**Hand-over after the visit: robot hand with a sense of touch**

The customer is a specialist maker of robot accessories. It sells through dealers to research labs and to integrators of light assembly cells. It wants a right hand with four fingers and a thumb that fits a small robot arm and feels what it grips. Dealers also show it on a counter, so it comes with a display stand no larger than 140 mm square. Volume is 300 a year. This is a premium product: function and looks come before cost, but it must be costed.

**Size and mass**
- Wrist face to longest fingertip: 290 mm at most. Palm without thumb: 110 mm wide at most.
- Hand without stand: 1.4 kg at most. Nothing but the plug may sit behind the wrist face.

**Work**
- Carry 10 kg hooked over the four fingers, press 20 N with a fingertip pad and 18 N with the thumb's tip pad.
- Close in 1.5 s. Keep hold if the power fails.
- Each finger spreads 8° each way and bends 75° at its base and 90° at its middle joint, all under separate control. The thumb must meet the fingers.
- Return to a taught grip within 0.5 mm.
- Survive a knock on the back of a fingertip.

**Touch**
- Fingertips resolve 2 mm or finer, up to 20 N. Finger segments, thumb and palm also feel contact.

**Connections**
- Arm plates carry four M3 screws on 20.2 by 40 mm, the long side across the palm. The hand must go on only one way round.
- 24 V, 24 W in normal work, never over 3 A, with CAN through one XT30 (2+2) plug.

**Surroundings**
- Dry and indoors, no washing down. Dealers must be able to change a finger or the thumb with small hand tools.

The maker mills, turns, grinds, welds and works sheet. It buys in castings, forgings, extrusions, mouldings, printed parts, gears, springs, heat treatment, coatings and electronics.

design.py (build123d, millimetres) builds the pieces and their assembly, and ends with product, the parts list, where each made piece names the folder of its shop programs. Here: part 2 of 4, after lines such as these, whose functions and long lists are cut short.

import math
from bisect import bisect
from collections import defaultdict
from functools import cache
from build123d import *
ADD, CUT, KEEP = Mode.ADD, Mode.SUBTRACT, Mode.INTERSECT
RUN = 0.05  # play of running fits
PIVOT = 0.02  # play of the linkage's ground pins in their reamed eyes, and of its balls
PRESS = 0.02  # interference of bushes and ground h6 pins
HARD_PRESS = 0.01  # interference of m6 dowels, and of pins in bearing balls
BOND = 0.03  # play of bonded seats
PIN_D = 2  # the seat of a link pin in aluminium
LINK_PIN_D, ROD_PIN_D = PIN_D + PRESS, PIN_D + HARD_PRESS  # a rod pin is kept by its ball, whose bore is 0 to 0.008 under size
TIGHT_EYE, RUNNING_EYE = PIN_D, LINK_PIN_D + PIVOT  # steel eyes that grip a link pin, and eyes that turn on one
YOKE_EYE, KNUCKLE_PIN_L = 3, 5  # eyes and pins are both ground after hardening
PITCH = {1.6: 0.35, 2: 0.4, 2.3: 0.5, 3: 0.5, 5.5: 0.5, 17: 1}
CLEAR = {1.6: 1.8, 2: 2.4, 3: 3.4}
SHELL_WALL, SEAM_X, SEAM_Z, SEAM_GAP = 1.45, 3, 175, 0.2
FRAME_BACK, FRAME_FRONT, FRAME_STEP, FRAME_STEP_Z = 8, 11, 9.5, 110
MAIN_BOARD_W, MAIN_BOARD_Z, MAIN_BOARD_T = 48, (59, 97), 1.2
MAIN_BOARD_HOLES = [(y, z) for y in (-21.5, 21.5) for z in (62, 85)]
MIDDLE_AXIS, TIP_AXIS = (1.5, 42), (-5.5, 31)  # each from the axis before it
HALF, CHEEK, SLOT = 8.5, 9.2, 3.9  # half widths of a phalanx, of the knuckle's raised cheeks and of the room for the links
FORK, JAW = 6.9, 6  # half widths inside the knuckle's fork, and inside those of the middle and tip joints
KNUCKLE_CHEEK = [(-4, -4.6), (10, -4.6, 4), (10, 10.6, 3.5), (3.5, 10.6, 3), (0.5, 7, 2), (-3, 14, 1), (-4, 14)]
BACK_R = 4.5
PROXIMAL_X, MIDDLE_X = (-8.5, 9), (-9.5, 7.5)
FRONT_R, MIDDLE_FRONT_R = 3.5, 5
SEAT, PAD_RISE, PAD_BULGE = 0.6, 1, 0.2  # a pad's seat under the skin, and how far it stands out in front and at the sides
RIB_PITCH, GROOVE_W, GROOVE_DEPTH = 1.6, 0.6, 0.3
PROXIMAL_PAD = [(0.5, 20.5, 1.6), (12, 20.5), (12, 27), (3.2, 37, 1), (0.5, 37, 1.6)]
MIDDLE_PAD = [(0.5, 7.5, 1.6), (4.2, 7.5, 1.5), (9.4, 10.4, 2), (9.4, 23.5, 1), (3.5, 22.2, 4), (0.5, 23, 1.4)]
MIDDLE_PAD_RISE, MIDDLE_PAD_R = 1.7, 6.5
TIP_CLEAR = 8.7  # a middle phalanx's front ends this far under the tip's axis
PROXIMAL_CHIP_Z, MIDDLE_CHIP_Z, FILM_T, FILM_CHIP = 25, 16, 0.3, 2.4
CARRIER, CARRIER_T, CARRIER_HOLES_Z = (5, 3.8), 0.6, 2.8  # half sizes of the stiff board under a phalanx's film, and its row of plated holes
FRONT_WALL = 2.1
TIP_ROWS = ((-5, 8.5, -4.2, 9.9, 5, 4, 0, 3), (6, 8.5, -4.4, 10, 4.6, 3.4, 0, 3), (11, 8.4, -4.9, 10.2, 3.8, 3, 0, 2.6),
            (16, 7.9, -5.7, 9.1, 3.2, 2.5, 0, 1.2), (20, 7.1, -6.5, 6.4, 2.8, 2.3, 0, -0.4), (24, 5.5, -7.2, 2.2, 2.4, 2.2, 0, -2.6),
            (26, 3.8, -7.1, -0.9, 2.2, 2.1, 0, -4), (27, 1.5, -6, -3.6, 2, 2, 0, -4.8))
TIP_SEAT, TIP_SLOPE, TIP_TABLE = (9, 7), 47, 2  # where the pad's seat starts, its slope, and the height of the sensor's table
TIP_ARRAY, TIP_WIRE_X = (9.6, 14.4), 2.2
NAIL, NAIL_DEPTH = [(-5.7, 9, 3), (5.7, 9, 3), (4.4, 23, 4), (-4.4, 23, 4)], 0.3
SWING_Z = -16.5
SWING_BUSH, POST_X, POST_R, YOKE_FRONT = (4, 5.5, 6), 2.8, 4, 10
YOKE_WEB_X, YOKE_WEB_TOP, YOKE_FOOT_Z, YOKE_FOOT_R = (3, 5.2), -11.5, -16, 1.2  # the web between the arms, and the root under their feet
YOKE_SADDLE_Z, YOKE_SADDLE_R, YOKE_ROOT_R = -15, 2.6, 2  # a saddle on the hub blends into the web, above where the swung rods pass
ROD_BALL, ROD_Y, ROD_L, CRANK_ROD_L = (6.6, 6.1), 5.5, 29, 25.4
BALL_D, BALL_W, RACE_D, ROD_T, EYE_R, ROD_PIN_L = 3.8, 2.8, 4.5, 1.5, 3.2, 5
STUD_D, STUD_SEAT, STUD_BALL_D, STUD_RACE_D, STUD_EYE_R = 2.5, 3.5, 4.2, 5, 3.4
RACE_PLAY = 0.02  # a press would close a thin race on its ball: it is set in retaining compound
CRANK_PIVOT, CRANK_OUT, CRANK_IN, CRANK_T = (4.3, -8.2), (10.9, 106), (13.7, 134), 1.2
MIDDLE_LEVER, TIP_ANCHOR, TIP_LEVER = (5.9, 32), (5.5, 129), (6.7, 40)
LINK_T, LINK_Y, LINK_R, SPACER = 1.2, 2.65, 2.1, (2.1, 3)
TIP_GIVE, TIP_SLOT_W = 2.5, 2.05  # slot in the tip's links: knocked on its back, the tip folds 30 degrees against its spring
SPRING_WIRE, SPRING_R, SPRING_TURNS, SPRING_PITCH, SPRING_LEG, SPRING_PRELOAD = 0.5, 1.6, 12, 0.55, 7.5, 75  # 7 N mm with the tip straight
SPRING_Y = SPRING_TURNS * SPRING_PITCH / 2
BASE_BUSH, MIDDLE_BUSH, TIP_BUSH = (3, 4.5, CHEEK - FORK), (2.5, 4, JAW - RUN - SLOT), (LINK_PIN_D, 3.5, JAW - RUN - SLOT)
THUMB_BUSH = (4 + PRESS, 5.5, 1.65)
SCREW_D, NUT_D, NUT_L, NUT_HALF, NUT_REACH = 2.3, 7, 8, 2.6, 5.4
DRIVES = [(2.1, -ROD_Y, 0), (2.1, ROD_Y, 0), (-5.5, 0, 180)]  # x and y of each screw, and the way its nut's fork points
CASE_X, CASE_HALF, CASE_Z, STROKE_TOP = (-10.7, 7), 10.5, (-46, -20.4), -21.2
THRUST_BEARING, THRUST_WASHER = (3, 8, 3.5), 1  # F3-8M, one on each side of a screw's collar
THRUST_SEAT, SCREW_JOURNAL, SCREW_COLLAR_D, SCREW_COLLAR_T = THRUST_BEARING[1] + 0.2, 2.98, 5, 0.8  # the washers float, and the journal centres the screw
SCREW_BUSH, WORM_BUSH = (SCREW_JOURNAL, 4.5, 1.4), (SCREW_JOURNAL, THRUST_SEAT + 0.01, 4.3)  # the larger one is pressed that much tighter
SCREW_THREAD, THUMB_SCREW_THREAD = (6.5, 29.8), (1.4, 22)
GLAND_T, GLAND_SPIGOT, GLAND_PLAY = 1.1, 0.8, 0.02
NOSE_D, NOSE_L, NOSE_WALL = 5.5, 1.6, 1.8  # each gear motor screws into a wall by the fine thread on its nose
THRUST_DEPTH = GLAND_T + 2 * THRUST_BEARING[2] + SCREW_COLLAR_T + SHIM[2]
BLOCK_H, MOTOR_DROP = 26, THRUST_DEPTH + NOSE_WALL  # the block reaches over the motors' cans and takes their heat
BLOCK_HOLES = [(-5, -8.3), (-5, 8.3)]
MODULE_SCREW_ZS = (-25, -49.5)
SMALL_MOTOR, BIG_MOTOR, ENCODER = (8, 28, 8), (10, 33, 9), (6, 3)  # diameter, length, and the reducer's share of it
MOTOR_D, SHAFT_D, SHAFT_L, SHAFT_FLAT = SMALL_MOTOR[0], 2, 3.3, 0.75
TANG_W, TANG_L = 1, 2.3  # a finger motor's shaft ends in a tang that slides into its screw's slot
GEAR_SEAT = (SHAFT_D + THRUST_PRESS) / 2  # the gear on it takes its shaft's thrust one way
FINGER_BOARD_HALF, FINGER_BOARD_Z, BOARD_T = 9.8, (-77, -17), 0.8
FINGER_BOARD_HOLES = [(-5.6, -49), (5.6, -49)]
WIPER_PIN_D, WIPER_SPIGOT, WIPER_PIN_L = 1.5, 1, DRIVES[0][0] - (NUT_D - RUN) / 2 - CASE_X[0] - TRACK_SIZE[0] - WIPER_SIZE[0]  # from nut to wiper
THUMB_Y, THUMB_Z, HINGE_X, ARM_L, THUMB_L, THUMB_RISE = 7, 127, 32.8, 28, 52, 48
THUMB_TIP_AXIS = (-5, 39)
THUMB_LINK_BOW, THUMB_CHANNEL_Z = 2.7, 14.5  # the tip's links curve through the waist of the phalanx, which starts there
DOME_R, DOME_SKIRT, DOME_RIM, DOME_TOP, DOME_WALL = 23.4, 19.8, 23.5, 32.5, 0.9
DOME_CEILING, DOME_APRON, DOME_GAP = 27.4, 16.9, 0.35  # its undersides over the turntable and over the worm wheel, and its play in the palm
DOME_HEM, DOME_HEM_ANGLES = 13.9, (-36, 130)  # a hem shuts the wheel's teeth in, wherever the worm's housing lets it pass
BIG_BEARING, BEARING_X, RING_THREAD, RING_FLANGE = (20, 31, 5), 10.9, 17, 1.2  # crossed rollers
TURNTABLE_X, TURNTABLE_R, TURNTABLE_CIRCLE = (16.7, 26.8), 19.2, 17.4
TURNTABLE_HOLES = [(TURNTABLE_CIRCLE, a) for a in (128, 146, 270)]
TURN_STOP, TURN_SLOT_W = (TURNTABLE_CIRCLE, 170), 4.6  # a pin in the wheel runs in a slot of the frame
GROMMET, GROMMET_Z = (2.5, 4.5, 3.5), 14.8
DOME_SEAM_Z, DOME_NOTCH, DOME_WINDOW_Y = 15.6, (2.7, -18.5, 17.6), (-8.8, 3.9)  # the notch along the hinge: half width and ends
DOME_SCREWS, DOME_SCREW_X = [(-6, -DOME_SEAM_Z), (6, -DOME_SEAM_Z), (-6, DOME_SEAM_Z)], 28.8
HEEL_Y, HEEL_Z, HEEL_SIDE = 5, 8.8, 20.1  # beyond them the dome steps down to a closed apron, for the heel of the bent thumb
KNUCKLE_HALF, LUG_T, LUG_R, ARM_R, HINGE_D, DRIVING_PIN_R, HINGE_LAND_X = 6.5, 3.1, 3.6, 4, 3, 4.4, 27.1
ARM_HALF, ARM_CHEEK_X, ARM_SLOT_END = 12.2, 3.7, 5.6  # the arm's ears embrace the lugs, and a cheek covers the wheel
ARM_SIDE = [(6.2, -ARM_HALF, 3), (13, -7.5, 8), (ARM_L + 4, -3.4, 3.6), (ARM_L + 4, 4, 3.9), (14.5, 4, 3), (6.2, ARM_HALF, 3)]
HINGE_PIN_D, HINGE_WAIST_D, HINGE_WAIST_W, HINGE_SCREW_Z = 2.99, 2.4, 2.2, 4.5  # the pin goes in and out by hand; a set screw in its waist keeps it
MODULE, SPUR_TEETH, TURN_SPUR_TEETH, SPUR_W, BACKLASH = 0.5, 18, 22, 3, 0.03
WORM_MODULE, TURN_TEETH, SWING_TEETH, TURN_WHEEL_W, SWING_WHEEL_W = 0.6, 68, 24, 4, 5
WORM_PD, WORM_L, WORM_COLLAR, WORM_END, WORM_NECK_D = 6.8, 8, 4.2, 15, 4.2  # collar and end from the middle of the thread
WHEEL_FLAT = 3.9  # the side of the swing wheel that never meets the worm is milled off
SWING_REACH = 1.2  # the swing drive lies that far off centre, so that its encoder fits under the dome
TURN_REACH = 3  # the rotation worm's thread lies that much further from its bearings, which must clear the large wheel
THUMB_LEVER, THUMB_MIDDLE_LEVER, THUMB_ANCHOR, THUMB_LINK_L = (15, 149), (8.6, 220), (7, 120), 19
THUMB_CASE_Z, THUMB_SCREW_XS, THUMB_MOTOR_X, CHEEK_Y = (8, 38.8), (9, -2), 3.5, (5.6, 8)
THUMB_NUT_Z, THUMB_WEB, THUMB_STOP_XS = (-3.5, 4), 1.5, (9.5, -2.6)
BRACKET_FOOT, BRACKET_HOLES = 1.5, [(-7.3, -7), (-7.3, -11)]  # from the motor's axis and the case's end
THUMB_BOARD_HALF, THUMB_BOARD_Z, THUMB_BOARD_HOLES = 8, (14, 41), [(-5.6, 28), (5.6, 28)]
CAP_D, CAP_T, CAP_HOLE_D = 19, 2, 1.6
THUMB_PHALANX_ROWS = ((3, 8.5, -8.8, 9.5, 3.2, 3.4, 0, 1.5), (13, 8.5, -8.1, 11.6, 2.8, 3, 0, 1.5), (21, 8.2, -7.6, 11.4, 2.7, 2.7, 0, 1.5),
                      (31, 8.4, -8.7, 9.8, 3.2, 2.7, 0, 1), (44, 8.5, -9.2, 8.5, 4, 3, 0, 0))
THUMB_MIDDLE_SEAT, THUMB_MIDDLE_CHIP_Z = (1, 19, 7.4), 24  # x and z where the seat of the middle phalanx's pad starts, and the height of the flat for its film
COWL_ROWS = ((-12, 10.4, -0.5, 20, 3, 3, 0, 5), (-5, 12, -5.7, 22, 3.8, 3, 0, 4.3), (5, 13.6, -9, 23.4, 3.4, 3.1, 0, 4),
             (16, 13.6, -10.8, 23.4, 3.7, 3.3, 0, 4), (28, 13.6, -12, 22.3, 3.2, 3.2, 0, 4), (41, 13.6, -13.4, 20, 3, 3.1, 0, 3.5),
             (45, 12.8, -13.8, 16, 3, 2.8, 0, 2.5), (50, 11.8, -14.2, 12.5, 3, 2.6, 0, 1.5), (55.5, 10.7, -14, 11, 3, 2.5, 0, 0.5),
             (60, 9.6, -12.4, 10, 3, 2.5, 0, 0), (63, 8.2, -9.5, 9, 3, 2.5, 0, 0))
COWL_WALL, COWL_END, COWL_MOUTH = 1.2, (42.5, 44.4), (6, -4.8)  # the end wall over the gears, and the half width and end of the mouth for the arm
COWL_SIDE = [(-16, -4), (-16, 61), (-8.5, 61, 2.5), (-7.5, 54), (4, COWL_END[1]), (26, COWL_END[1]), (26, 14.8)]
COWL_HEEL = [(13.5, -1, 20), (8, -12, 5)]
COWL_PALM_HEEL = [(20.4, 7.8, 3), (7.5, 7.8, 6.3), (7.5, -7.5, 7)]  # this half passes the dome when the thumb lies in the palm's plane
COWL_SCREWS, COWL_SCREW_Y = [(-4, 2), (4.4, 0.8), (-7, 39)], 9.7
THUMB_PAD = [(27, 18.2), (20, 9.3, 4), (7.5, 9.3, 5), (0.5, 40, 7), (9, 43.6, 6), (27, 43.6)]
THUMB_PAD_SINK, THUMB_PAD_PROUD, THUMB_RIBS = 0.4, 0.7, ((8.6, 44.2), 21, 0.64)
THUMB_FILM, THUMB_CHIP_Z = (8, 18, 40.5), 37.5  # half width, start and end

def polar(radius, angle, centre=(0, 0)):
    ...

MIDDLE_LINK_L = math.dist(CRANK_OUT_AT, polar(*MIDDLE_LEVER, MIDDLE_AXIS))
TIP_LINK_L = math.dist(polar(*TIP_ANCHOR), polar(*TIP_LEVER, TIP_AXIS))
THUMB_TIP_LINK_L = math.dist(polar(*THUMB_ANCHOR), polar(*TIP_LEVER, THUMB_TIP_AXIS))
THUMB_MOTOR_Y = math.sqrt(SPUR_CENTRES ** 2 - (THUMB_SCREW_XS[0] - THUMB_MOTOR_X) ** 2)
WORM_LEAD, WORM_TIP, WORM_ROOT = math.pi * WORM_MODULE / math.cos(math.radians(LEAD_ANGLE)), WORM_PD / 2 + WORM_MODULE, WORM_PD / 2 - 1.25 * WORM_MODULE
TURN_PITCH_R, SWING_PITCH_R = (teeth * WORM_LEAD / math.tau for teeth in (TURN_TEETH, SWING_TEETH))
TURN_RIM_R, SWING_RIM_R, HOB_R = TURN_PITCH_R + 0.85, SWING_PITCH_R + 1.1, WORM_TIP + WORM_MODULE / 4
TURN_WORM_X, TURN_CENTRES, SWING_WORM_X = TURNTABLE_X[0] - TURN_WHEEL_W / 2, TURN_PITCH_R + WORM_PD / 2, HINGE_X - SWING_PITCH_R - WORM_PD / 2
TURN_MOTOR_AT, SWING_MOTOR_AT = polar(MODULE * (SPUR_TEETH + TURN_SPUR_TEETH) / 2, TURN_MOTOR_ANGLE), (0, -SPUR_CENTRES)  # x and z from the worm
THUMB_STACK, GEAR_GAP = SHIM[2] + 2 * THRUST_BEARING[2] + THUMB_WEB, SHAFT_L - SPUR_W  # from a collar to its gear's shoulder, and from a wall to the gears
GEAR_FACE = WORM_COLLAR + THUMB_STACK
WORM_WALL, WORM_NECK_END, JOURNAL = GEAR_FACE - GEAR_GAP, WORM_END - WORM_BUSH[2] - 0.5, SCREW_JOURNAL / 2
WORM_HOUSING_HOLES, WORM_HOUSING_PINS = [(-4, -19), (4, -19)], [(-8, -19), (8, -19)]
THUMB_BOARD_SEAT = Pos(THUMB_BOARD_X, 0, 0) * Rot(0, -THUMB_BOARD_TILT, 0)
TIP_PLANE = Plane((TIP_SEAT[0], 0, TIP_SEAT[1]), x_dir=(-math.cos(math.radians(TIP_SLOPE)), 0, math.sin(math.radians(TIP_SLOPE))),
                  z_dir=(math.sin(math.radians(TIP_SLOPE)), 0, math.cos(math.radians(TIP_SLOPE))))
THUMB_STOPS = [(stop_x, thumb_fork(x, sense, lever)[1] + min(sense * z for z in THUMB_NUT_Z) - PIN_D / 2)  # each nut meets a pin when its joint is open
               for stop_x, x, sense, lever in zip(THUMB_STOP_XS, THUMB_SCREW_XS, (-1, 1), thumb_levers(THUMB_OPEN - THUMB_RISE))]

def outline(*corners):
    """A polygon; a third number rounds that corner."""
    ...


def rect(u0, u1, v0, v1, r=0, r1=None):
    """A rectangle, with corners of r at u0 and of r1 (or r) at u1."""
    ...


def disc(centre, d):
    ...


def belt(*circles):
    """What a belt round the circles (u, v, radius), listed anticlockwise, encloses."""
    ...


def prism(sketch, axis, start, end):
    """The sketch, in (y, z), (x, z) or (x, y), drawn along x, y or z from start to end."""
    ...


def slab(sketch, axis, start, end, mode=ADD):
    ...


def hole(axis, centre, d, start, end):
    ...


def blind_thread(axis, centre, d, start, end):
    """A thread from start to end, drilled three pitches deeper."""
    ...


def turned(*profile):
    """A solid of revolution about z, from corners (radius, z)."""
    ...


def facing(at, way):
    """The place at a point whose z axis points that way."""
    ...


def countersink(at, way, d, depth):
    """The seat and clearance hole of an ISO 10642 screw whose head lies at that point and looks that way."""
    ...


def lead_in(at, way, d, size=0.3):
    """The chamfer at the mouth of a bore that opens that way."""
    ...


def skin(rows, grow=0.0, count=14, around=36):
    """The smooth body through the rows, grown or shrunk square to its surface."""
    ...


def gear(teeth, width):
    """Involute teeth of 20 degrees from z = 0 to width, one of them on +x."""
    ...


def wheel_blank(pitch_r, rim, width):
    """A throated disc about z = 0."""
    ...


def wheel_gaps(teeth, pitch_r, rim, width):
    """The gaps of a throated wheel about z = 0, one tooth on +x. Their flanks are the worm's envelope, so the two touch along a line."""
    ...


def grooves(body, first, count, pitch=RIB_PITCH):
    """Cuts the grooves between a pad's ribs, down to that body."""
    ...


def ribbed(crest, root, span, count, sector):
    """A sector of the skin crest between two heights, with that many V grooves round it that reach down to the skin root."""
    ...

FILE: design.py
def make_motor_block():
    (back, front), top = CASE_X, CASE_Z[0]
    with BuildPart() as block:
        slab(rect(back, front, -CASE_HALF, CASE_HALF, 1), "z", -BLOCK_H, 0)
        for x, y, _ in DRIVES:
            hole("z", (x, y), NOSE_D, -BLOCK_H, 0)
            hole("z", (x, y), THRUST_SEAT, -THRUST_DEPTH, 0)
            lead_in((x, y, 0), Z, THRUST_SEAT, 0.15)
        for x, y, _ in DRIVES[:2]:
            hole("z", (x, y), MOTOR_D + BOND, -BLOCK_H, -MOTOR_DROP)
            lead_in((x, y, -BLOCK_H), -Z, MOTOR_D + BOND)
        hole("z", DRIVES[2][:2], BIG_MOTOR[0] + RUN, -BLOCK_H, -MOTOR_DROP)  # the third motor lies in an open cradle, on thermal paste
        slab(rect(back, BLOCK_HOLES[0][0] + 2.3, -CASE_HALF, CASE_HALF), "z", -BLOCK_H, -MOTOR_DROP, CUT)
        for x, y in BLOCK_HOLES:
            hole("z", (x, y), 2.2, -BLOCK_H, 0)
            slab(rect(back - 4, x + 2.3, math.copysign(5, y), math.copysign(CASE_HALF + 4, y), 3.1), "z", -BLOCK_H, -6, CUT)
        slab(rect(back, back + 0.2, -CASE_HALF, CASE_HALF), "z", -BLOCK_H, -6, CUT)  # clears the board's vias
        blind_thread("x", (0, MODULE_SCREW_ZS[1] - top), 2, front, front - 3.6)
        for y, z in FINGER_BOARD_HOLES:
            blind_thread("x", (y, z - top), 1.6, back, back + 3.7)
    return block.part


def make_screw_gland():
    """Closes a screw's thrust bearings and carries its journal; its spigot centres block and screw in the nut's guide."""
    bore, seat, spigot = (THRUST_BEARING[0] + PIVOT) / 2, (THRUST_SEAT - GLAND_PLAY) / 2, (NUT_D - GLAND_PLAY) / 2
    with BuildPart() as gland:
        add(turned((bore, -GLAND_T), (seat, -GLAND_T), (seat, 0), (spigot, 0), (spigot, GLAND_SPIGOT - 0.15), (spigot - 0.15, GLAND_SPIGOT), (bore, GLAND_SPIGOT)))
    return gland.part


def make_lead_screw():
    r, journal, collar, (start, top) = SCREW_D / 2, SCREW_JOURNAL / 2, SCREW_COLLAR_D / 2, SCREW_THREAD
    with BuildPart() as screw:
        add(turned((0, -SHAFT_L), (journal, -SHAFT_L), (journal, 0), (collar, 0), (collar, SCREW_COLLAR_T), (journal, SCREW_COLLAR_T), (journal, start - 0.8),
                   (r, start - 0.5), (r, top - 0.3), (r - 0.3, top), (0, top)))
        slab(rect(-2, 2, -(TANG_W + RUN) / 2, (TANG_W + RUN) / 2), "z", -SHAFT_L, TANG_L - SHAFT_L, CUT)
    return screw.part


def make_drive_nut():
    with BuildPart() as nut:
        slab(disc((0, 0), NUT_D - RUN), "z", -NUT_L, 0)
        slab(outline((1.5, -NUT_L), (4, -NUT_L), (NUT_REACH + 2.4, -4, 2), (NUT_REACH + 2.4, 2.4, 2.3), (NUT_REACH - 2.4, 2.4, 2.3), (NUT_REACH - 2.4, 0), (1.5, 0)),
             "y", -NUT_HALF, NUT_HALF)
        slab(rect(-(BALL_W + RUN) / 2, (BALL_W + RUN) / 2, -4.4, 5, 1.1), "x", NUT_REACH - EYE_R - 0.2, 10, CUT)
        hole("z", (0, 0), SCREW_D, -NUT_L, 0)
        hole("y", (NUT_REACH, 0), PIN_D, -NUT_HALF, NUT_HALF)
        hole("x", (0, -NUT_L / 2), WIPER_SPIGOT + RUN, -NUT_D / 2, -2)
    return nut.part


def make_wiper_pin():
    """Its shoulders seat on the nut and on the wiper; it runs clear of the case."""
    r, spigot = WIPER_PIN_D / 2, WIPER_SPIGOT / 2
    with BuildPart() as part:
        add(turned((0, -0.9), (spigot, -0.9), (spigot, 0), (r, 0), (r, WIPER_PIN_L), (spigot, WIPER_PIN_L), (spigot, WIPER_PIN_L + 1.4), (0, WIPER_PIN_L + 1.4)))
    return part.part


# ---------------------------------------------------------------- fingers

def make_knuckle_yoke(stock=0.0):
    """stock is what the eyes and the swing pin's bore keep for grinding."""
    outer, inner, lug, top = FORK - RUN, POST_R + 0.2, BALL_W / 2 - RUN, -9.8
    (back, front), bottom = YOKE_WEB_X, SWING_Z - 4.1
    with BuildPart() as yoke:
        add(facing((0, 0, YOKE_SADDLE_Z), X) * turned((0, back), (10, back), (10, front), (YOKE_SADDLE_R, front, YOKE_ROOT_R), (YOKE_SADDLE_R, YOKE_FRONT), (0, YOKE_FRONT)))
        for way in (-1, 1):
            slab(outline((-3.2, 3.2, 3), (back, 3.2, 3), (back, top), (front, top), (front, bottom), (back, bottom), (back, YOKE_FOOT_Z, YOKE_FOOT_R),
                         (0, YOKE_FOOT_Z, 1), (-3.2, -6, 4)), "y", way * inner, way * outer)
        slab(outline((-outer, 4), (-outer, SWING_Z), (0, bottom, 3.4), (outer, SWING_Z), (outer, 4)), "x", -4, YOKE_FRONT, KEEP)
        slab(rect(-outer, outer, top, 4), "x", back, YOKE_FRONT, CUT)
        slab(rect(-inner, inner, YOKE_WEB_TOP, 4, 1.3), "x", back, YOKE_FRONT, CUT)
        slab(belt((*CRANK_PIVOT, 2.3), (5.6, -13.5, 2.5)), "y", -lug, lug)
        slab(disc((0, SWING_Z), 6.8), "x", back, YOKE_FRONT)
        slab(disc((0, SWING_Z), 6.6), "x", POST_X, back)
        hole("x", (0, SWING_Z), SWING_BUSH[0] - PRESS - stock, 0, YOKE_FRONT)
        hole("y", (0, 0), YOKE_EYE - stock, -outer, outer)
        hole("y", CRANK_PIVOT, RUNNING_EYE, -lug, lug)
    return yoke.part


def make_swing_pin():
    r, length = SWING_BUSH[0] / 2, YOKE_FRONT - POST_X + SWING_BUSH[2] + RUN
    with BuildPart() as swing_pin:
        add(turned((0, -0.6), (3.2, -0.6), (3.2, 0), (r, 0), (r, length - 0.6), (r - 0.2, length), (0, length)))
    return swing_pin.part


def make_link_pin(length, d=LINK_PIN_D):
    r = d / 2
    with BuildPart() as part:
        add(turned((0, 0), (r - 0.15, 0), (r, 0.3), (r, length), (0, length)))
    return part.part


def make_knuckle_stud():
    """Pressed into the knuckle's cheek up to its head; a push rod's ball sits against its shoulder."""
    r, seat, shoulder = (STUD_D + HARD_PRESS) / 2, (STUD_SEAT + PRESS) / 2, FORK - CHEEK
    end = shoulder - BALL_W
    with BuildPart() as stud:
        add(turned((0, end), (r - 0.15, end), (r, end + 0.3), (r, shoulder), (seat - 0.1, shoulder), (seat, shoulder + 0.2), (seat, 0),
                   (3.2, 0), (3.2, 0.4), (2.6, 0.7), (0.75, 0.7), (0, 0.25)))
    return stud.part


def make_bush(shaft, seat, length):
    bore, r = (shaft + RUN) / 2, (seat + PRESS) / 2
    with BuildPart() as bush:
        add(turned((bore, -length), (r - 0.1, -length), (r, 0.2 - length), (r, 0), (bore, 0)))
    return bush.part


def link(length, thickness, waist, eyes, holes, give=0.0, bow=0.0):
    """A flat link along x with an eye at each end; give draws the far eye out into a slot, and bow curves the shank."""
    with BuildPart() as part:
        with BuildSketch() as sketch:
            if bow:
                SlotArc(Edge.make_three_point_arc((0, 0), ((length - give) / 2, bow), (length - give, 0)), waist)
            else:
                Rectangle(length, waist, align=(Align.MIN, Align.CENTER))
            add(disc((0, 0), 2 * eyes[0]))
            add(belt((length - give, 0, eyes[1]), (length, 0, eyes[1])) if give else disc((length, 0), 2 * eyes[1]))
            fillet(sketch.vertices().filter_by_position(Axis.X, 0.1, length - give - 0.1), 3)
        extrude(amount=thickness / 2, both=True)
        hole("z", (0, 0), holes[0], -thickness, thickness)
        slab(belt((length - give, 0, holes[1] / 2), (length, 0, holes[1] / 2)) if give else disc((length, 0), holes[1]), "z", -thickness, thickness, CUT)
    return part.part


def make_push_rod():
    return link(ROD_L, ROD_T, 2.6, (EYE_R, STUD_EYE_R), (RACE_D + RACE_PLAY, STUD_RACE_D + RACE_PLAY))


def make_crank_rod():
    return link(CRANK_ROD_L, ROD_T, 2.6, [EYE_R] * 2, [RACE_D + RACE_PLAY] * 2)


def make_middle_link():
    return link(MIDDLE_LINK_L, LINK_T, 2.2, [LINK_R] * 2, (TIGHT_EYE, RUNNING_EYE))


def make_tip_link():
    return link(TIP_LINK_L, LINK_T, 3, [LINK_R] * 2, (RUNNING_EYE, TIP_SLOT_W), TIP_GIVE)


def make_bell_crank():
    pins = [(0, 0), polar(*CRANK_OUT), polar(*CRANK_IN)]
    with BuildPart() as crank:
        slab(belt(*((*pin, 2.2) for pin in pins)), "z", -CRANK_T / 2, CRANK_T / 2)
        for pin, d in zip(pins, (TIGHT_EYE, RUNNING_EYE, PIN_D)):
            hole("z", pin, d, -CRANK_T, CRANK_T)
    return crank.part


def make_tip_spring():
    """A torsion spring round the tip's pin. It straightens the tip, and keeps the links' play on the side that a grip loads."""
    r = SPRING_WIRE / 2
    with BuildPart() as spring:
        slab(disc((0, 0), 2 * (SPRING_R + r) + 0.02), "y", -SPRING_Y - r - 0.01, SPRING_Y + r + 0.01)
        hole("y", (0, 0), 2 * (SPRING_R - r) - 0.02, -HALF, HALF)
        for way in (-1, 1):
            slab(disc((-SPRING_R, way * SPRING_Y), SPRING_WIRE), "z", 0, way * SPRING_LEG)
    return spring.part


def phalanx_section(back, front, shrink=0.0, radius=FRONT_R):
    return rect(back + shrink, front - shrink, shrink - HALF, HALF - shrink, BACK_R - shrink, radius - shrink)


def film_seat(front, chip_z):
    """Cuts the recess for a film's carrier and the window for the chip and leads; the film's seat lies under that front."""
    across, along = (half + 0.1 for half in CARRIER)
    slab(rect(-across, across, chip_z - along, chip_z + along, 1.6), "x", front - SEAT - CARRIER_T, front, CUT)
    slab(rect(-2.3, 2.3, chip_z - 2.3, chip_z + along - 0.1, 1.6), "x", front - 4, front, CUT)


def pad_seat(span, side, chip_z, radius=FRONT_R):
    """Sinks the seat of a pad and its film into a phalanx."""
    add(prism(outline(*side), "y", -10, 10).cut(prism(phalanx_section(*span, SEAT, radius), "z", -10, 60)), mode=CUT)
    film_seat(span[1], chip_z)


def phalanx_pad(span, side, chip_z, rise=PAD_RISE, radius=FRONT_R + 1, seat_radius=FRONT_R):
    back, front = span
    crest, root = (rect(back, front + rise - less, less - HALF - PAD_BULGE, HALF + PAD_BULGE - less, radius - less) for less in (0, GROOVE_DEPTH))
    with BuildPart() as pad:
        slab(root, "z", 0, 40)
        add([prism(crest, "z", side[0][1] + k * RIB_PITCH - 0.1, side[0][1] + (k + 1) * RIB_PITCH - GROOVE_W) for k in range(11)])
        slab(outline(*side), "y", -10, 10, KEEP)
        slab(phalanx_section(*span, SEAT, seat_radius), "z", 0, 40, CUT)
        slab(rect(-5.1, 5.1, chip_z - 3.9, chip_z + 3.9), "x", 0, front - SEAT + FILM_T, CUT)
    return pad.part


def make_proximal_phalanx():
    (back, front), (x, z), anchor = PROXIMAL_X, MIDDLE_AXIS, polar(*TIP_ANCHOR, MIDDLE_AXIS)
    with BuildPart() as phalanx:
        slab(phalanx_section(back, front), "z", -5, 50)
        slab(outline((back - 1, -4.6, 3), (front + 1, -4.6, 4), (front + 1, z - 12), (x + 2.7, z - 5, 1.6), (x + 4.8, z + 0.3, 3),
                     (x - 2.8, z + 8.2, 2.6), (back - 1, z + 2)), "y", -10, 10, KEEP)
        slab(outline((0, -4.6), (front + 1, -4.6, 4), (front + 1, 9.5, 3), (front - FRONT_R - 1, 15), (0, 15)), "y", -HALF, HALF)
        slab(outline(*KNUCKLE_CHEEK), "y", -CHEEK, CHEEK)
        for half, end in ((FORK, 20), (JAW, 50)):
            slab(rect(back + 1.2, front - FRONT_WALL, -half, half, 3.2), "z", -5, end, CUT)
        slab(rect(-FORK, FORK, -10, 14.5, 2.1), "x", 0, 12, CUT)
        slab(rect(-FORK, FORK, -10, 7, 2.1), "x", -10, 0, CUT)
        slab(rect(-JAW, JAW, z - 10.5, 60, 2.1), "x", 0, 12, CUT)
        pad_seat(PROXIMAL_X, [*PROXIMAL_PAD[:2], (12, PROXIMAL_PAD[-1][1]), PROXIMAL_PAD[-1]], PROXIMAL_CHIP_Z)
        for at, d in (((0, 0), BASE_BUSH[1]), (ROD_BALL, STUD_SEAT), (MIDDLE_AXIS, MIDDLE_BUSH[0] - HARD_PRESS), (anchor, PIN_D)):
            hole("y", at, d, -CHEEK, CHEEK)
    return phalanx.part


def tip_end(axis):
    """Shapes the end of a middle phalanx into the tongue that the fingertip turns on, with a bevel on its back."""
    x, z = axis
    beyond = [(x + 7, z - TIP_CLEAR, 3), (x + 20, z - TIP_CLEAR), (x + 20, z + 10), (x - 8, z + 10)]
    for way in (-1, 1):
        slab(outline((x - 8, z - 3.2), (x - 2, z - 4.6, 3), (x + 3, z - 7.2, 3), *beyond), "y", way * (JAW - RUN), way * 10, CUT)
    slab(outline((x - 8, z), (x - 4.2, z), (x - 3.4, z + 3.4), (x + 3.4, z + 3.4, 3.3), (x + 3.4, z - 7.35, 1.6), *beyond), "y", -10, 10, CUT)
    hole("y", axis, TIP_BUSH[1], -HALF, HALF)


def make_middle_phalanx():
    (back, front), lever = MIDDLE_X, polar(*MIDDLE_LEVER)
    with BuildPart() as phalanx:
        slab(phalanx_section(back, front, 0, MIDDLE_FRONT_R), "z", 0, 36)
        slab(outline((back - 1, 2.8), (-2.8, 8.7, 3), (1.5, 5.2, 2), (4, 6.5), (front + 1, 12), (front + 1, 40), (back - 1, 40)), "y", -10, 10, KEEP)
        slab(outline((-3.6, -3.6, 3.5), (2.6, -3.6, 3.5), (7.5, 2.6, 2.2), (5.9, 10), (-1.6, 10), (-1.6, 3.2, 1.1), (-3.6, 1.8, 1.5)), "y", RUN - JAW, JAW - RUN)
        tip_end(TIP_AXIS)
        slab(rect(back + 1.3, front - FRONT_WALL, -SLOT, SLOT, 2.1), "z", -5, 40, CUT)
        slab(rect(-SLOT, SLOT, -10, 10, 2.1), "x", 0, 12, CUT)
        pad_seat(MIDDLE_X, [MIDDLE_PAD[0], (11, MIDDLE_PAD[0][1]), (11, 30), (MIDDLE_PAD[0][0], 30)], MIDDLE_CHIP_Z, MIDDLE_FRONT_R)
        hole("y", (0, 0), MIDDLE_BUSH[1], -HALF, HALF)
        hole("y", lever, PIN_D, -HALF, HALF)
    return phalanx.part


def above_tip_seat(table, margin=0.0):
    """All that lies beyond the seat of a tip's pad, less a table of that height for the sensor."""
    across, along = TIP_ARRAY
    return TIP_PLANE.location * prism(rect(-30, 50, -25, 25), "z", 0, 40).cut(prism(rect(2 - margin, 2 + along + margin, -across / 2 - margin, across / 2 + margin, 1), "z", -1, table))


def make_fingertip():
    lever = polar(*TIP_LEVER)
    with BuildPart() as tip:
        add(skin(TIP_ROWS))
        add(above_tip_seat(TIP_TABLE), mode=CUT)
        slab(outline((-9, -2.7), (-1.5, -4.3, 3), (2.6, -2.8, 3), (7.8, 2.2, 3), (9.8, 8), (9.8, 30), (-9, 30)), "y", -10, 10, KEEP)
        slab(rect(-10, 15, -JAW, JAW), "z", -10, 3.9, CUT)
        slab(rect(0, 15, -JAW, JAW, 2.1), "z", 0, 6.9, CUT)
        hole("z", (TIP_WIRE_X, 0), 3, 0, 25)
        hole("z", (0.6 - SPRING_R - SPRING_WIRE / 2, SPRING_Y), 1.2, 0, SPRING_LEG + 1)  # for the spring's leg
        add(prism(outline(*NAIL), "x", -10, -2).cut(skin(TIP_ROWS).translate((NAIL_DEPTH, 0, 0))), mode=CUT)
        for at in ((0, 0), lever):
            hole("y", at, PIN_D, -10, 10)
    return tip.part


def make_tip_pad():
    with BuildPart() as pad:
        add(skin(TIP_ROWS))
        add(above_tip_seat(TIP_TABLE + FILM_T, 0.1), mode=KEEP)
        grooves(skin(TIP_ROWS, -GROOVE_DEPTH), 9.6, 10)
    return pad.part


def make_proximal_pad():
    return phalanx_pad(PROXIMAL_X, PROXIMAL_PAD, PROXIMAL_CHIP_Z)


def make_middle_pad():
    return phalanx_pad(MIDDLE_X, MIDDLE_PAD, MIDDLE_CHIP_Z, MIDDLE_PAD_RISE, MIDDLE_PAD_R, MIDDLE_FRONT_R)


# ---------------------------------------------------------------- thumb

def make_spur_gear(teeth):
    with BuildPart() as spur:
        add(gear(teeth, SPUR_W))
        hole("z", (0, 0), SHAFT_D, 0, SPUR_W)
    return spur.part


def pinion_bore():
    with BuildSketch() as sketch:
        Circle(SHAFT_D / 2)
        add(rect(SHAFT_FLAT + BOND / 2, 2, -2, 2), mode=CUT)
    return sketch.sketch


def make_motor_pinion():
    with BuildPart() as pinion:
        add(gear(SPUR_TEETH, SPUR_W))
        slab(pinion_bore(), "z", 0, SPUR_W, CUT)
    return pinion.part


def worm_blank(reach):
    """The corners of a worm before its thread is cut, the middle of the thread at z = reach."""
    foot, collar, neck = -GEAR_FACE - SPUR_W, SCREW_COLLAR_D / 2, WORM_NECK_D / 2
    beyond = [(collar, -WORM_L / 2), (WORM_TIP, -WORM_L / 2), (WORM_TIP, WORM_L / 2), (neck, WORM_L / 2), (neck, WORM_NECK_END), (JOURNAL, WORM_NECK_END),
              (JOURNAL, WORM_END - 0.3), (JOURNAL - 0.3, WORM_END), (0, WORM_END)]
    return [(0, foot), (GEAR_SEAT - 0.2, foot), (GEAR_SEAT, foot + 0.2), (GEAR_SEAT, -GEAR_FACE), (JOURNAL, -GEAR_FACE), (JOURNAL, -WORM_COLLAR), (collar, -WORM_COLLAR),
            *((r, reach + z) for r, z in beyond)]


def make_worm(reach):
    tip, root = WORM_TIP, WORM_ROOT

    def gap(r):
        return WORM_LEAD / 4 + (r - WORM_PD / 2) * math.tan(math.radians(20))

    groove = Plane.XZ.location * outline((root, -gap(root)), (tip + 0.1, -gap(tip + 0.1)), (tip + 0.1, gap(tip + 0.1)), (root, gap(root))).faces()[0]
    turn = Solid.sweep(groove, Wire([Edge.make_helix(WORM_LEAD, WORM_LEAD, WORM_PD / 2)]), is_frenet=True)
    with BuildPart() as worm:
        add(turned(*worm_blank(reach)))
        for k in range(-4, 4):
            add(turn.translate((0, 0, reach + k * WORM_LEAD)), mode=CUT)
    return worm.part


def make_rotation_worm_wheel():
    top, size = TURNTABLE_X[0] - BEARING_X, (TURN_PITCH_R, TURN_RIM_R, TURN_WHEEL_W)
    middle = Pos(0, 0, top - TURN_WHEEL_W / 2)
    with BuildPart() as wheel:
        add(middle * wheel_blank(*size))
        slab(disc((0, 0), 2 * TURNTABLE_R), "z", -0.6, top)
        hole("z", (0, 0), BIG_BEARING[1] - 1.6, -1, top)
        hole("z", (0, 0), BIG_BEARING[1] + BOND, 0, top)
        for at in TURNTABLE_HOLES:
            hole("z", polar(*at), 2, -1, top)
        hole("z", polar(*TURN_STOP), PIN_D, -1, top)
        add([middle * gap for gap in wheel_gaps(TURN_TEETH, *size)], mode=CUT)
    return wheel.part


def make_bearing_nut():
    r = RING_THREAD / 2
    with BuildPart() as nut:
        add(turned((r - 1.5, RING_FLANGE), (r + 2.6, RING_FLANGE), (r + 2.6, 0), (r - 0.7, 0), (r - 0.7, -1.5), (r, -1.5), (r, -5.5), (r - 0.5, -6), (r - 1.5, -6)))
        for way in (-1, 1):
            hole("z", (way * (r + 1.2), 0), 1.2, 0, RING_FLANGE)
    return nut.part


def make_swing_worm_wheel():
    size, half = (SWING_PITCH_R, SWING_RIM_R, SWING_WHEEL_W), SWING_WHEEL_W / 2
    with BuildPart() as wheel:
        add(wheel_blank(*size))
        slab(rect(-10, 10, -10, -WHEEL_FLAT), "z", -half, half, CUT)
        hole("z", (0, 0), HINGE_D, -half, half)
        hole("z", (DRIVING_PIN_R, 0), PIN_D, -half, half)
        add(wheel_gaps(SWING_TEETH, *size), mode=CUT)
    return wheel.part


def make_hinge_pin():
    r, waist, half, low, high = HINGE_PIN_D / 2, HINGE_WAIST_D / 2, ARM_HALF, HINGE_SCREW_Z - HINGE_WAIST_W / 2, HINGE_SCREW_Z + HINGE_WAIST_W / 2
    with BuildPart() as part:
        add(turned((0, -half), (r - 0.2, -half), (r, 0.4 - half), (r, low), (waist, low), (waist, high), (r, high), (r, half), (0, half)))
    return part.part


def worm_seats(x, end, motor_at, motor, shift=0.0):
    """The bore of a worm along y, with the web between its thrust bearings, and the seat of its motor."""
    web, beside = shift + THRUST_BEARING[2] - GEAR_FACE, (x + motor_at[0], motor_at[1])
    hole("y", (x, 0), SCREW_BUSH[1], -20, 20)
    hole("y", (x, 0), THRUST_SEAT, -20, web)
    hole("y", (x, 0), THRUST_SEAT, web + THUMB_WEB, 20)
    hole("y", beside, NOSE_D, -20, 20)
    hole("y", beside, motor[0] + BOND, shift + NOSE_WALL - WORM_WALL, 20)
    lead_in((x, end, 0), Y, THRUST_SEAT, 0.2)
    lead_in((beside[0], end, beside[1]), Y, motor[0] + BOND, 0.2)

def make_worm_housing():
    back, end = FRAME_STEP - TURN_WORM_X, WORM_END + TURN_REACH
    with BuildPart() as housing:
        slab(outline((back, -22), (back + 3, -22), (back + 3, -16), (6.6, -16, 4), (6.6, -6), (4.9, -3), (4.9, 5, 2), (back, 5)), "y", -WORM_WALL, end)
        slab(rect(TURN_REACH - 10.6, TURN_REACH + 10.6, TURN_CENTRES - TURN_RIM_R - 0.3, 10, 2.1), "x", back, 5, CUT)  # where the wheel meets the worm
        worm_seats(0, end, TURN_MOTOR_AT, BIG_MOTOR)
        for at in WORM_HOUSING_HOLES:
            hole("x", at, CLEAR[2], back, 0)
        for at in WORM_HOUSING_PINS:
            hole("x", at, 3 + BOND, back, 0)
    return housing.part


def make_thumb_turntable():
    (back, front), r, wall, heel = TURNTABLE_X, TURNTABLE_R, WORM_WALL + SWING_REACH, HEEL_Y - DOME_WALL - 0.3
    with BuildPart() as table:
        slab(disc((0, 0), 2 * r), "x", back, front)
        slab(rect(-wall, WORM_END, -KNUCKLE_HALF - 1, KNUCKLE_HALF + 1), "x", front, HINGE_LAND_X)
        slab(disc((0, 0), BIG_BEARING[1] - RUN), "x", BEARING_X + BIG_BEARING[2], back)
        hole("x", (0, 0), BIG_BEARING[1] - 2.4, 0, BEARING_X + BIG_BEARING[2] + RING_FLANGE + 0.2)
        for way in (-1, 1):
            slab(outline((front, -LUG_R), (HINGE_X + LUG_R, -LUG_R, LUG_R - 0.1), (HINGE_X + LUG_R, LUG_R, LUG_R - 0.1), (front, LUG_R)),
                 "z", way * (KNUCKLE_HALF + RUN), way * (KNUCKLE_HALF + LUG_T))
        slab(rect(-25, -wall, -25, 6.3, 2.1), "x", back - 0.4, front, CUT)  # room for the spur gears
        slab(outline((WORM_END, -25), (25, -25), (25, 25), (heel, 25), (heel, 5, 3.1), (WORM_END, 5)), "x", back, HINGE_LAND_X, CUT)
        slab(rect(-7, 7, -2.9, 2.9, 1.6), "x", SWING_WORM_X, HINGE_LAND_X, CUT)  # where the wheel meets the worm
        slab(outline((-2.6, 5, 1.6), (25, 5), (25, 25), (-2.6, 25)), "x", 0, front - 3.5, CUT)  # cable way
        hole("x", (0, GROMMET_Z), GROMMET[1], 0, front)
        slab(rect(-2.6, 5, 2.4, 8, 1.6), "x", 0, back + 1.3, CUT)
        worm_seats(SWING_WORM_X, WORM_END, SWING_MOTOR_AT, SMALL_MOTOR, -SWING_REACH)
        hole("z", (HINGE_X, 0), BASE_BUSH[1], -15, 15)
        for at in TURNTABLE_HOLES:
            hole("x", polar(*at), 2.2, 0, front)
            hole("x", polar(*at), 4.2, back + 6, HINGE_LAND_X)
        for at in DOME_SCREWS:
            blind_thread("x", at, 2, front, front - 4)
    return table.part


def make_thumb_dome():
    def cap(less):
        with BuildSketch() as sketch:
            with Locations((DOME_RIM, 0)):
                Ellipse(DOME_TOP - DOME_RIM - less, DOME_R - less)
            add(rect(DOME_RIM, DOME_CEILING if less else 40, 0, 30), mode=KEEP)
            add(rect(DOME_HEM, DOME_RIM, 0, DOME_R - less))
        return sketch.sketch

    def heel_room(more):
        y, z, side = HEEL_Y - more, HEEL_Z - more, HEEL_SIDE - more
        return outline((side, -30), (30, -30), (30, 30), (y, 30), (y, z, 5.4 + more), (side, z, 6 - more))

    reach, wheel, floor = ARM_HALF + 0.3, SWING_WHEEL_W / 2 + 0.4, DOME_CEILING + DOME_WALL
    lands = [prism(belt((y, z, 2.3), (1.5 * y, 1.5 * z, 2.3)), "x", TURNTABLE_X[1], 40) for y, z in DOME_SCREWS]
    with BuildPart() as dome:
        revolve(cap(0), Axis.X)
        for way in (-1, 1):  # the seams are shallow grooves in one piece
            share = math.sqrt(1 - (DOME_SEAM_Z / (DOME_R + 0.85)) ** 2)
            seam = Edge.make_ellipse(share * (DOME_R + 0.85), share * (DOME_TOP - DOME_RIM + 0.85), Plane((DOME_RIM, 0, way * DOME_SEAM_Z), -Y, Z), 0, 180)
            add(Solid.sweep(Face(Wire.make_circle(1, Plane(seam @ 0, z_dir=seam % 0))), Wire([seam])), mode=CUT)
        add(Solid.revolve(cap(DOME_WALL).faces()[0], 360, Axis.X).cut(prism(heel_room(DOME_WALL), "x", DOME_APRON, 40), *lands), mode=CUT)
        slab(outline((0, 0), polar(40, DOME_HEM_ANGLES[1]), (-40, 0), (0, -40), polar(40, DOME_HEM_ANGLES[0])), "x", 0, DOME_SKIRT, CUT)
        slab(heel_room(0), "x", DOME_APRON + DOME_WALL, 40, CUT)
        for at in DOME_SCREWS:
            countersink((DOME_SCREW_X, *at), X, 2, 3)
        slab(rect(0, 30, -reach, reach), "x", floor, 40, CUT)  # the arm lies down in this bed
        slab(rect(*DOME_WINDOW_Y, -reach, reach, 1.6), "x", DOME_CEILING, 40, CUT)
        slab(rect(0, SWING_RIM_R, -wheel, wheel, 1.6), "x", DOME_CEILING, 40, CUT)
        slab(rect(-DOME_NOTCH[0], *DOME_NOTCH, 2.1), "x", TURNTABLE_X[1], 40, CUT)
    return dome.part


def make_thumb_arm():
    lever, half, heel, wheel = polar(*THUMB_LEVER, (ARM_L, 0)), CHEEK_Y[0] - RUN, HINGE_X - HINGE_LAND_X, (SWING_WHEEL_W + RUN) / 2
    with BuildPart() as arm:
        slab(outline((-heel, -ARM_HALF), *ARM_SIDE, (-heel, ARM_HALF)), "y", 0.2 - half, ARM_R)
        slab(outline((-heel, -ARM_R), (ARM_CHEEK_X, -ARM_R), (ARM_CHEEK_X, -half), (40, -half), (40, ARM_R), (-heel, ARM_R, heel)),
             "z", -ARM_HALF, ARM_HALF, KEEP)  # the square heel stops the swing on the turntable
        slab(disc((ARM_L, 0), 7), "y", -half, half)
        slab(belt((*lever, 2.4), (9, 3, 3), (16, 0, 3.5)), "y", -NUT_HALF, NUT_HALF)
        slab(rect(-10, SWING_RIM_R + 1.5, -wheel, wheel, 1.6), "y", -ARM_R, ARM_R, CUT)
        for way in (-1, 1):
            slab(rect(-10, ARM_SLOT_END, -ARM_R, ARM_R), "z", way * KNUCKLE_HALF, way * (KNUCKLE_HALF + LUG_T + 0.4), CUT)
        hole("z", (0, 0), HINGE_D, -ARM_HALF, ARM_HALF)
        hole("y", (0, HINGE_SCREW_Z), 2, 0, ARM_R)
        hole("z", (DRIVING_PIN_R, 0), PIN_D, -KNUCKLE_HALF, KNUCKLE_HALF)
        hole("z", (DRIVING_PIN_R, 0), PIN_D + 0.2, KNUCKLE_HALF, ARM_HALF)
        hole("y", (ARM_L, 0), BASE_BUSH[1], -10, 10)
        hole("y", lever, PIN_D, -10, 10)
    return arm.part


def thumb_motor_end(sense):
    """The place of a thumb motor's axis in the case's end face: z out of that end, y out of the case's side."""
    return Plane((THUMB_MOTOR_X, -sense * THUMB_MOTOR_Y, THUMB_CASE_Z[sense < 0]), X, Z * -sense).location


def make_thumb_case():
    (near, far), (base_x, middle_x), (inner, outer) = THUMB_CASE_Z, THUMB_SCREW_XS, CHEEK_Y
    anchor, width, cradle = polar(*THUMB_ANCHOR, (0, THUMB_L)), THRUST_BEARING[2], (MOTOR_D + BOND) / 2
    lip, slot, clear = NUT_REACH - LINK_R - 0.1, NUT_HALF + RUN, 4.2
    with BuildPart() as case:
        slab(rect(middle_x - lip, base_x + 2.8, -outer, outer), "z", near, far)
        slab(rect(base_x, base_x + lip, -clear, clear), "z", near, far)
        slab(outline((4, 1.5), (8.6, 1.5), (base_x + 2.8, 6, 2), (base_x + 2.8, near), (7.6, near), (7.6, 3.9, 1.6), (4, 3.9)), "y", inner, outer)  # carries the base's stop
        for way in (-1, 1):
            slab(outline((-3.8, -3.8, 3), (3, -3.8, 3), (7, -1, 2), (7, 3.9, 2), (-1.9, 3.9, 1.6), (-1.9, 43.2, 1.6), (7, 45.5, 5), (7, 59, 6), (-4, 62, 5),
                         (-7.6, 57, 4), (-7.6, 45, 4), (-9.2, 41, 2), (-9.2, 37, 2), (-6, 33.5, 2), (-6, 0.5, 4)), "y", way * inner, way * outer)
            hole("z", (THUMB_MOTOR_X, way * THUMB_MOTOR_Y), MOTOR_D + BOND, near, far)
            slab(rect(THUMB_MOTOR_X - cradle, THUMB_MOTOR_X + cradle, way * THUMB_MOTOR_Y, way * 10), "z", near, far, CUT)
            for x, z in BRACKET_HOLES:
                at = spot(thumb_motor_end(-way), x, 0, z)
                blind_thread("y", (at.X, at.Z), 1.6, way * outer, way * (outer - 3.05))
        for y, z in THUMB_BOARD_HOLES:
            with Locations(THUMB_BOARD_SEAT):
                add(prism(rect(math.copysign(clear, y), math.copysign(outer, y), z - 2, z + 2), "x", -7, 0))
                add([prism(disc((y, z), 1.6), "x", -3.7, 0), prism(disc((y, z), 1.6 - PITCH[1.6]), "x", -3.7 - 3 * PITCH[1.6], 0)], mode=CUT)
        for x, web in ((base_x, far + GEAR_GAP - width - THUMB_WEB), (middle_x, near - GEAR_GAP + width)):  # the nut's guide and a thrust bearing on one side of the web, a bearing on the other
            hole("z", (x, 0), THRUST_SEAT, near, web)
            hole("z", (x, 0), THRUST_SEAT, web + THUMB_WEB, far)
            hole("z", (x, 0), SCREW_BUSH[1], near, far)
        slab(rect(-slot, slot, 0, far + GEAR_GAP - THUMB_STACK + 1, 2.1), "x", base_x, 20, CUT)
        slab(rect(-slot, slot, near - GEAR_GAP + THUMB_STACK - 1, 45, 2.1), "x", -10, middle_x, CUT)
        for at, d in (((0, 0), 3 - HARD_PRESS), ((0, THUMB_L), 4), (anchor, PIN_D)):
            hole("y", at, d, -outer, outer)
        for at in THUMB_STOPS:
            hole("y", at, PIN_D, 0, outer)
        for at in COWL_SCREWS:
            hole("y", at, 2, -outer, outer)
    return case.part


def make_thumb_motor_bracket():
    """The motor screws into its ring, which the case's cradle centres; its foot is screwed to the case's side."""
    side, wall, end = CHEEK_Y[1] - THUMB_MOTOR_Y, -MOTOR_D / 2 - 0.1, BRACKET_HOLES[-1][1] - 2
    with BuildPart() as bracket:
        slab(disc((0, 0), MOTOR_D), "z", -NOSE_WALL, 0)
        slab(rect(wall - 1.5, 0, side, MOTOR_D / 2), "z", -NOSE_WALL, 0)
        slab(rect(wall - 1.5, wall, side, MOTOR_D / 2), "z", end, 0)
        slab(outline((wall, end), (wall, -3), (wall - 1.5, -3), (BRACKET_HOLES[0][0] - 2, -5, 1), (BRACKET_HOLES[0][0] - 2, end, 1)), "y", side, side + BRACKET_FOOT)
        hole("z", (0, 0), NOSE_D, -NOSE_WALL, 0)
        for at in BRACKET_HOLES:
            hole("y", at, CLEAR[1.6], 0, MOTOR_D)
    return bracket.part


def make_thumb_lead_screw():
    r, journal, collar, foot, top = SCREW_D / 2, SCREW_JOURNAL / 2, SCREW_COLLAR_D / 2, -THUMB_STACK - SPUR_W, THUMB_SCREW_THREAD[1]
    with BuildPart() as screw:  # the gear is pressed up to the journal's shoulder while a tube backs the collar, so the bearings stay free
        add(turned((0, foot), (GEAR_SEAT - 0.2, foot), (GEAR_SEAT, foot + 0.2), (GEAR_SEAT, -THUMB_STACK), (journal, -THUMB_STACK), (journal, 0), (collar, 0),
                   (collar, SCREW_COLLAR_T), (r, SCREW_COLLAR_T), (r, top - 0.3), (r - 0.3, top), (0, top)))
    return screw.part


def make_thumb_nut():
    (low, high), tip = THUMB_NUT_Z, NUT_REACH + 2.4
    with BuildPart() as nut:
        slab(disc((0, 0), THRUST_SEAT - RUN), "z", low, high)
        slab(outline((1.5, low), (tip, low, 2.3), (tip, 2.4, 2.3), (1.5, 2.4)), "y", -NUT_HALF, NUT_HALF)
        hole("z", (0, 0), SCREW_D, low, high)
        hole("y", (NUT_REACH, 0), RUNNING_EYE, -NUT_HALF, NUT_HALF)
    return nut.part


def make_thumb_link():
    return link(THUMB_LINK_L, LINK_T, 2.4, [LINK_R] * 2, (TIGHT_EYE, RUNNING_EYE))


def make_thumb_tip_link():
    return link(THUMB_TIP_LINK_L, LINK_T, 3, [LINK_R] * 2, (RUNNING_EYE, TIP_SLOT_W), TIP_GIVE, THUMB_LINK_BOW)


def make_thumb_phalanx():
    lever, tongue, (seat_x, seat_z, flat), tip = polar(*THUMB_MIDDLE_LEVER), CHEEK_Y[0] - RUN, THUMB_MIDDLE_SEAT, THUMB_TIP_AXIS[1]
    with BuildPart() as phalanx:
        add(skin(THUMB_PHALANX_ROWS))
        add(prism(rect(seat_x, 15, seat_z, tip, 2.1), "y", -10, 10).cut(skin(THUMB_PHALANX_ROWS, -SEAT)), mode=CUT)  # the pad's seat
        slab(rect(flat, 15, seat_z, tip), "y", -10, 10, CUT)  # the film lies flat
        slab(outline((-12, 9.5), (-5, 10.6, 6), (4, 10.6, 8), (12, 5), (12, 50), (-12, 50)), "y", -10, 10, KEEP)
        slab(outline((-1.6, 13), (-1.6, 4.9, 1.6), (-4.9, 2.5, 3), (-4.9, -2.2, 1.6), (-8.5, -3.4, 1.5), (-7.9, -7.9, 2), (6, -6, 6), (9.4, 6.8), (8, 13)), "y", -tongue, tongue)
        tip_end(THUMB_TIP_AXIS)
        slab(rect(-6.3, 5, -SLOT, SLOT, 2.6), "z", -10, 50, CUT)
        slab(rect(-6.3, 5, -SLOT, SLOT, 2.1), "z", -10, THUMB_CHANNEL_Z, CUT)
        slab(rect(-7.7, 5, -SLOT, SLOT, 2.1), "z", tip - SPRING_LEG - 0.5, 50, CUT)
        slab(rect(-SLOT, SLOT, -15, 8, 2.1), "x", -12, 0, CUT)
        slab(rect(-2.3, 2.3, -15, 4, 2.1), "x", 0, 12, CUT)  # way for the lead of the film, from which the tip's lead goes on
        film_seat(flat + SEAT, THUMB_MIDDLE_CHIP_Z)
        hole("y", (0, 0), THUMB_BUSH[1], -HALF, HALF)
        hole("y", lever, PIN_D, -HALF, HALF)
    return phalanx.part


def make_thumb_middle_pad():
    """It fills its seat flush with the phalanx's skin, so the thumb moves as freely as without it."""
    (seat_x, seat_z, flat), chip_z = THUMB_MIDDLE_SEAT, THUMB_MIDDLE_CHIP_Z
    with BuildPart() as pad:
        add(skin(THUMB_PHALANX_ROWS))
        slab(rect(seat_x, 15, seat_z, THUMB_TIP_AXIS[1] - TIP_CLEAR, 2.1), "y", -10, 10, KEEP)
        add(prism(rect(-15, flat, 0, 50), "y", -10, 10) & skin(THUMB_PHALANX_ROWS, -SEAT), mode=CUT)
        slab(rect(-5.1, 5.1, chip_z - 3.9, chip_z + 3.9), "x", 0, flat + FILM_T, CUT)
        grooves(skin(THUMB_PHALANX_ROWS, -GROOVE_DEPTH), 20, 6)
    return pad.part


def make_thumb_pivot():
    r, half = (4 + PRESS) / 2, CHEEK_Y[1] - 0.1
    with BuildPart() as pivot:
        add(turned((0, -half), (r - 0.3, -half), (r, 0.3 - half), (r, half - 0.3), (r - 0.3, half), (0, half)))
        for way in (-1, 1):
            blind_thread("z", (0, 0), 2, way * half, way * (half - 4))
    return pivot.part


def make_pivot_cap():
    with BuildPart() as cap:
        add(turned((1.1, 0), (CAP_D / 2, 0), (CAP_D / 2, CAP_T - 1), (CAP_D / 2 - 1, CAP_T), (4, CAP_T), (4, CAP_T - 1), (1.1, CAP_T - 1)))
        hole("z", (THUMB_ANCHOR[0], 0), CAP_HOLE_D, 0, CAP_T)  # lets a drift reach the pin of the tip's links
    return cap.part


def cowl_skin(grow=0.0):
    return skin(COWL_ROWS, grow, 24)


@cache
def thumb_pad_room():
    return prism(outline(*THUMB_PAD), "y", -20, 20).cut(cowl_skin(-THUMB_PAD_SINK))


def cowl_half(heel):
    cap_face, hollow = CHEEK_Y[1] + CAP_T + 0.2, CAP_D + 0.6
    end_wall = [prism(outline((-1, COWL_END[0] + 0.7), (CHEEK_Y[1], COWL_END[0]), (15, COWL_END[0]), (15, 70), (-1, 70)), "x", 7.5, 30),
                prism(rect(5, 8, COWL_END[0], 50), "y", CHEEK_Y[1] + 0.3, 15), prism(rect(-3, 8, COWL_END[0], 50), "y", cap_face, 15)]
    lands = [outline((-20, -15), (7.7, -15), (7.7, 3.8, 2), (-1.7, 3.8, 1.6), (-1.7, 5.6), (-20, 5.6)), rect(-20, -4.2, 36.2, 41.8, 0, 2.7)]
    with BuildPart() as cowl:
        add(cowl_skin())
        slab(outline(*COWL_SIDE, *heel), "y", SEAM_GAP / 2, 20, KEEP)
        add(cowl_skin(-COWL_WALL).cut(*end_wall, *(prism(land, "y", CHEEK_Y[1], 20) for land in lands)), mode=CUT)
        slab(rect(-20, 20, -20, COWL_MOUTH[1]), "y", 0, COWL_MOUTH[0], CUT)
        hole("y", (0, THUMB_L), hollow, 0, cap_face)
        hole("y", (0, THUMB_L + 1.2), hollow, 0, 20)  # leaves a lip over the edge of the cap
        add(thumb_pad_room(), mode=CUT)
        slab(rect(-2.6, 2.6, THUMB_CHIP_Z - 3, THUMB_CHIP_Z + 3, 1.6), "x", 15, 30, CUT)
        for x, z in COWL_SCREWS:
            countersink((x, COWL_SCREW_Y, z), (0, 1, 0), 2, 3)
    return cowl.part


def make_thumb_cowl_left():
    return cowl_half(COWL_HEEL)


def make_thumb_cowl_right():
    with BuildPart() as cowl:
        mirror(cowl_half(COWL_PALM_HEEL), Plane.XZ)
    return cowl.part


def thumb_film_room():
    half, start, end = THUMB_FILM
    return prism(rect(-half, half, start, end, 2), "x", 10, 30)


def make_thumb_pad():
    with BuildPart() as pad:
        add(thumb_pad_room())
        add(thumb_film_room() & cowl_skin(FILM_T - THUMB_PAD_SINK), mode=CUT)
        add(ribbed(cowl_skin(THUMB_PAD_PROUD), cowl_skin(THUMB_PAD_PROUD - GROOVE_DEPTH), *THUMB_RIBS), mode=KEEP)
    return pad.part


def make_thumb_film():
    with BuildPart() as film:
        add(thumb_film_room())
        add(cowl_skin(-THUMB_PAD_SINK), mode=CUT)
        add(THUMB_BOARD_SEAT * prism(rect(-2, 2, THUMB_CHIP_Z - 2, THUMB_CHIP_Z + 2, 1), "x", BOARD_T, 7))  # its spring contacts bear on the board
        add(cowl_skin(FILM_T - THUMB_PAD_SINK - BOND), mode=KEEP)
    return film.part


# ---------------------------------------------------------------- boards

def board(corners, holes, hole_d, thickness):
    with BuildPart() as bare:
        slab(outline(*corners), "z", 0, thickness)
        for at in holes:
            hole("z", at, hole_d, 0, thickness)
    return bare.part


def board_corners(half, span):
    return [(-half, span[0]), (half, span[0]), (half, span[1]), (-half, span[1])]


FINGER_BOARD = board_corners(FINGER_BOARD_HALF, FINGER_BOARD_Z)
FINGER_BOARD[3:3] = [(3, FINGER_BOARD_Z[1]), (3, CASE_Z[0], 1), (-3, CASE_Z[0], 1), (-3, FINGER_BOARD_Z[1])]
MAIN_BOARD, THUMB_BOARD = board_corners(MAIN_BOARD_W / 2, MAIN_BOARD_Z), board_corners(THUMB_BOARD_HALF, THUMB_BOARD_Z)


def make_finger_board():
    return board(FINGER_BOARD, FINGER_BOARD_HOLES, CLEAR[1.6], BOARD_T)


def make_thumb_board():
    return board(THUMB_BOARD, THUMB_BOARD_HOLES, CLEAR[1.6], BOARD_T)


def make_main_board():
    return board(MAIN_BOARD, MAIN_BOARD_HOLES, 2.2, MAIN_BOARD_T)


# ---------------------------------------------------------------- bought parts

def ring(bore, outside, width):
    with BuildPart() as part:
        slab(disc((0, 0), outside), "z", 0, width)
        hole("z", (0, 0), bore, 0, width)
    return part.part


def make_dowel(d, length):
    with BuildPart() as dowel:
        Cylinder(d / 2, length, align=(Align.CENTER, Align.CENTER, Align.MIN))
        chamfer(dowel.edges().filter_by(GeomType.CIRCLE), d / 10)
    return dowel.part


def screw_with(head, d, length, socket_top, socket_depth, key=0.38):
    with BuildPart() as screw:
        add(turned((0, -length), (0.38 * d, -length), (d / 2, 0.12 * d - length), *head))
        with BuildSketch(Plane.XY.offset(socket_top)):
            RegularPolygon(key * d, 6, major_radius=False)
        extrude(amount=-socket_depth, mode=CUT)
    return screw.part
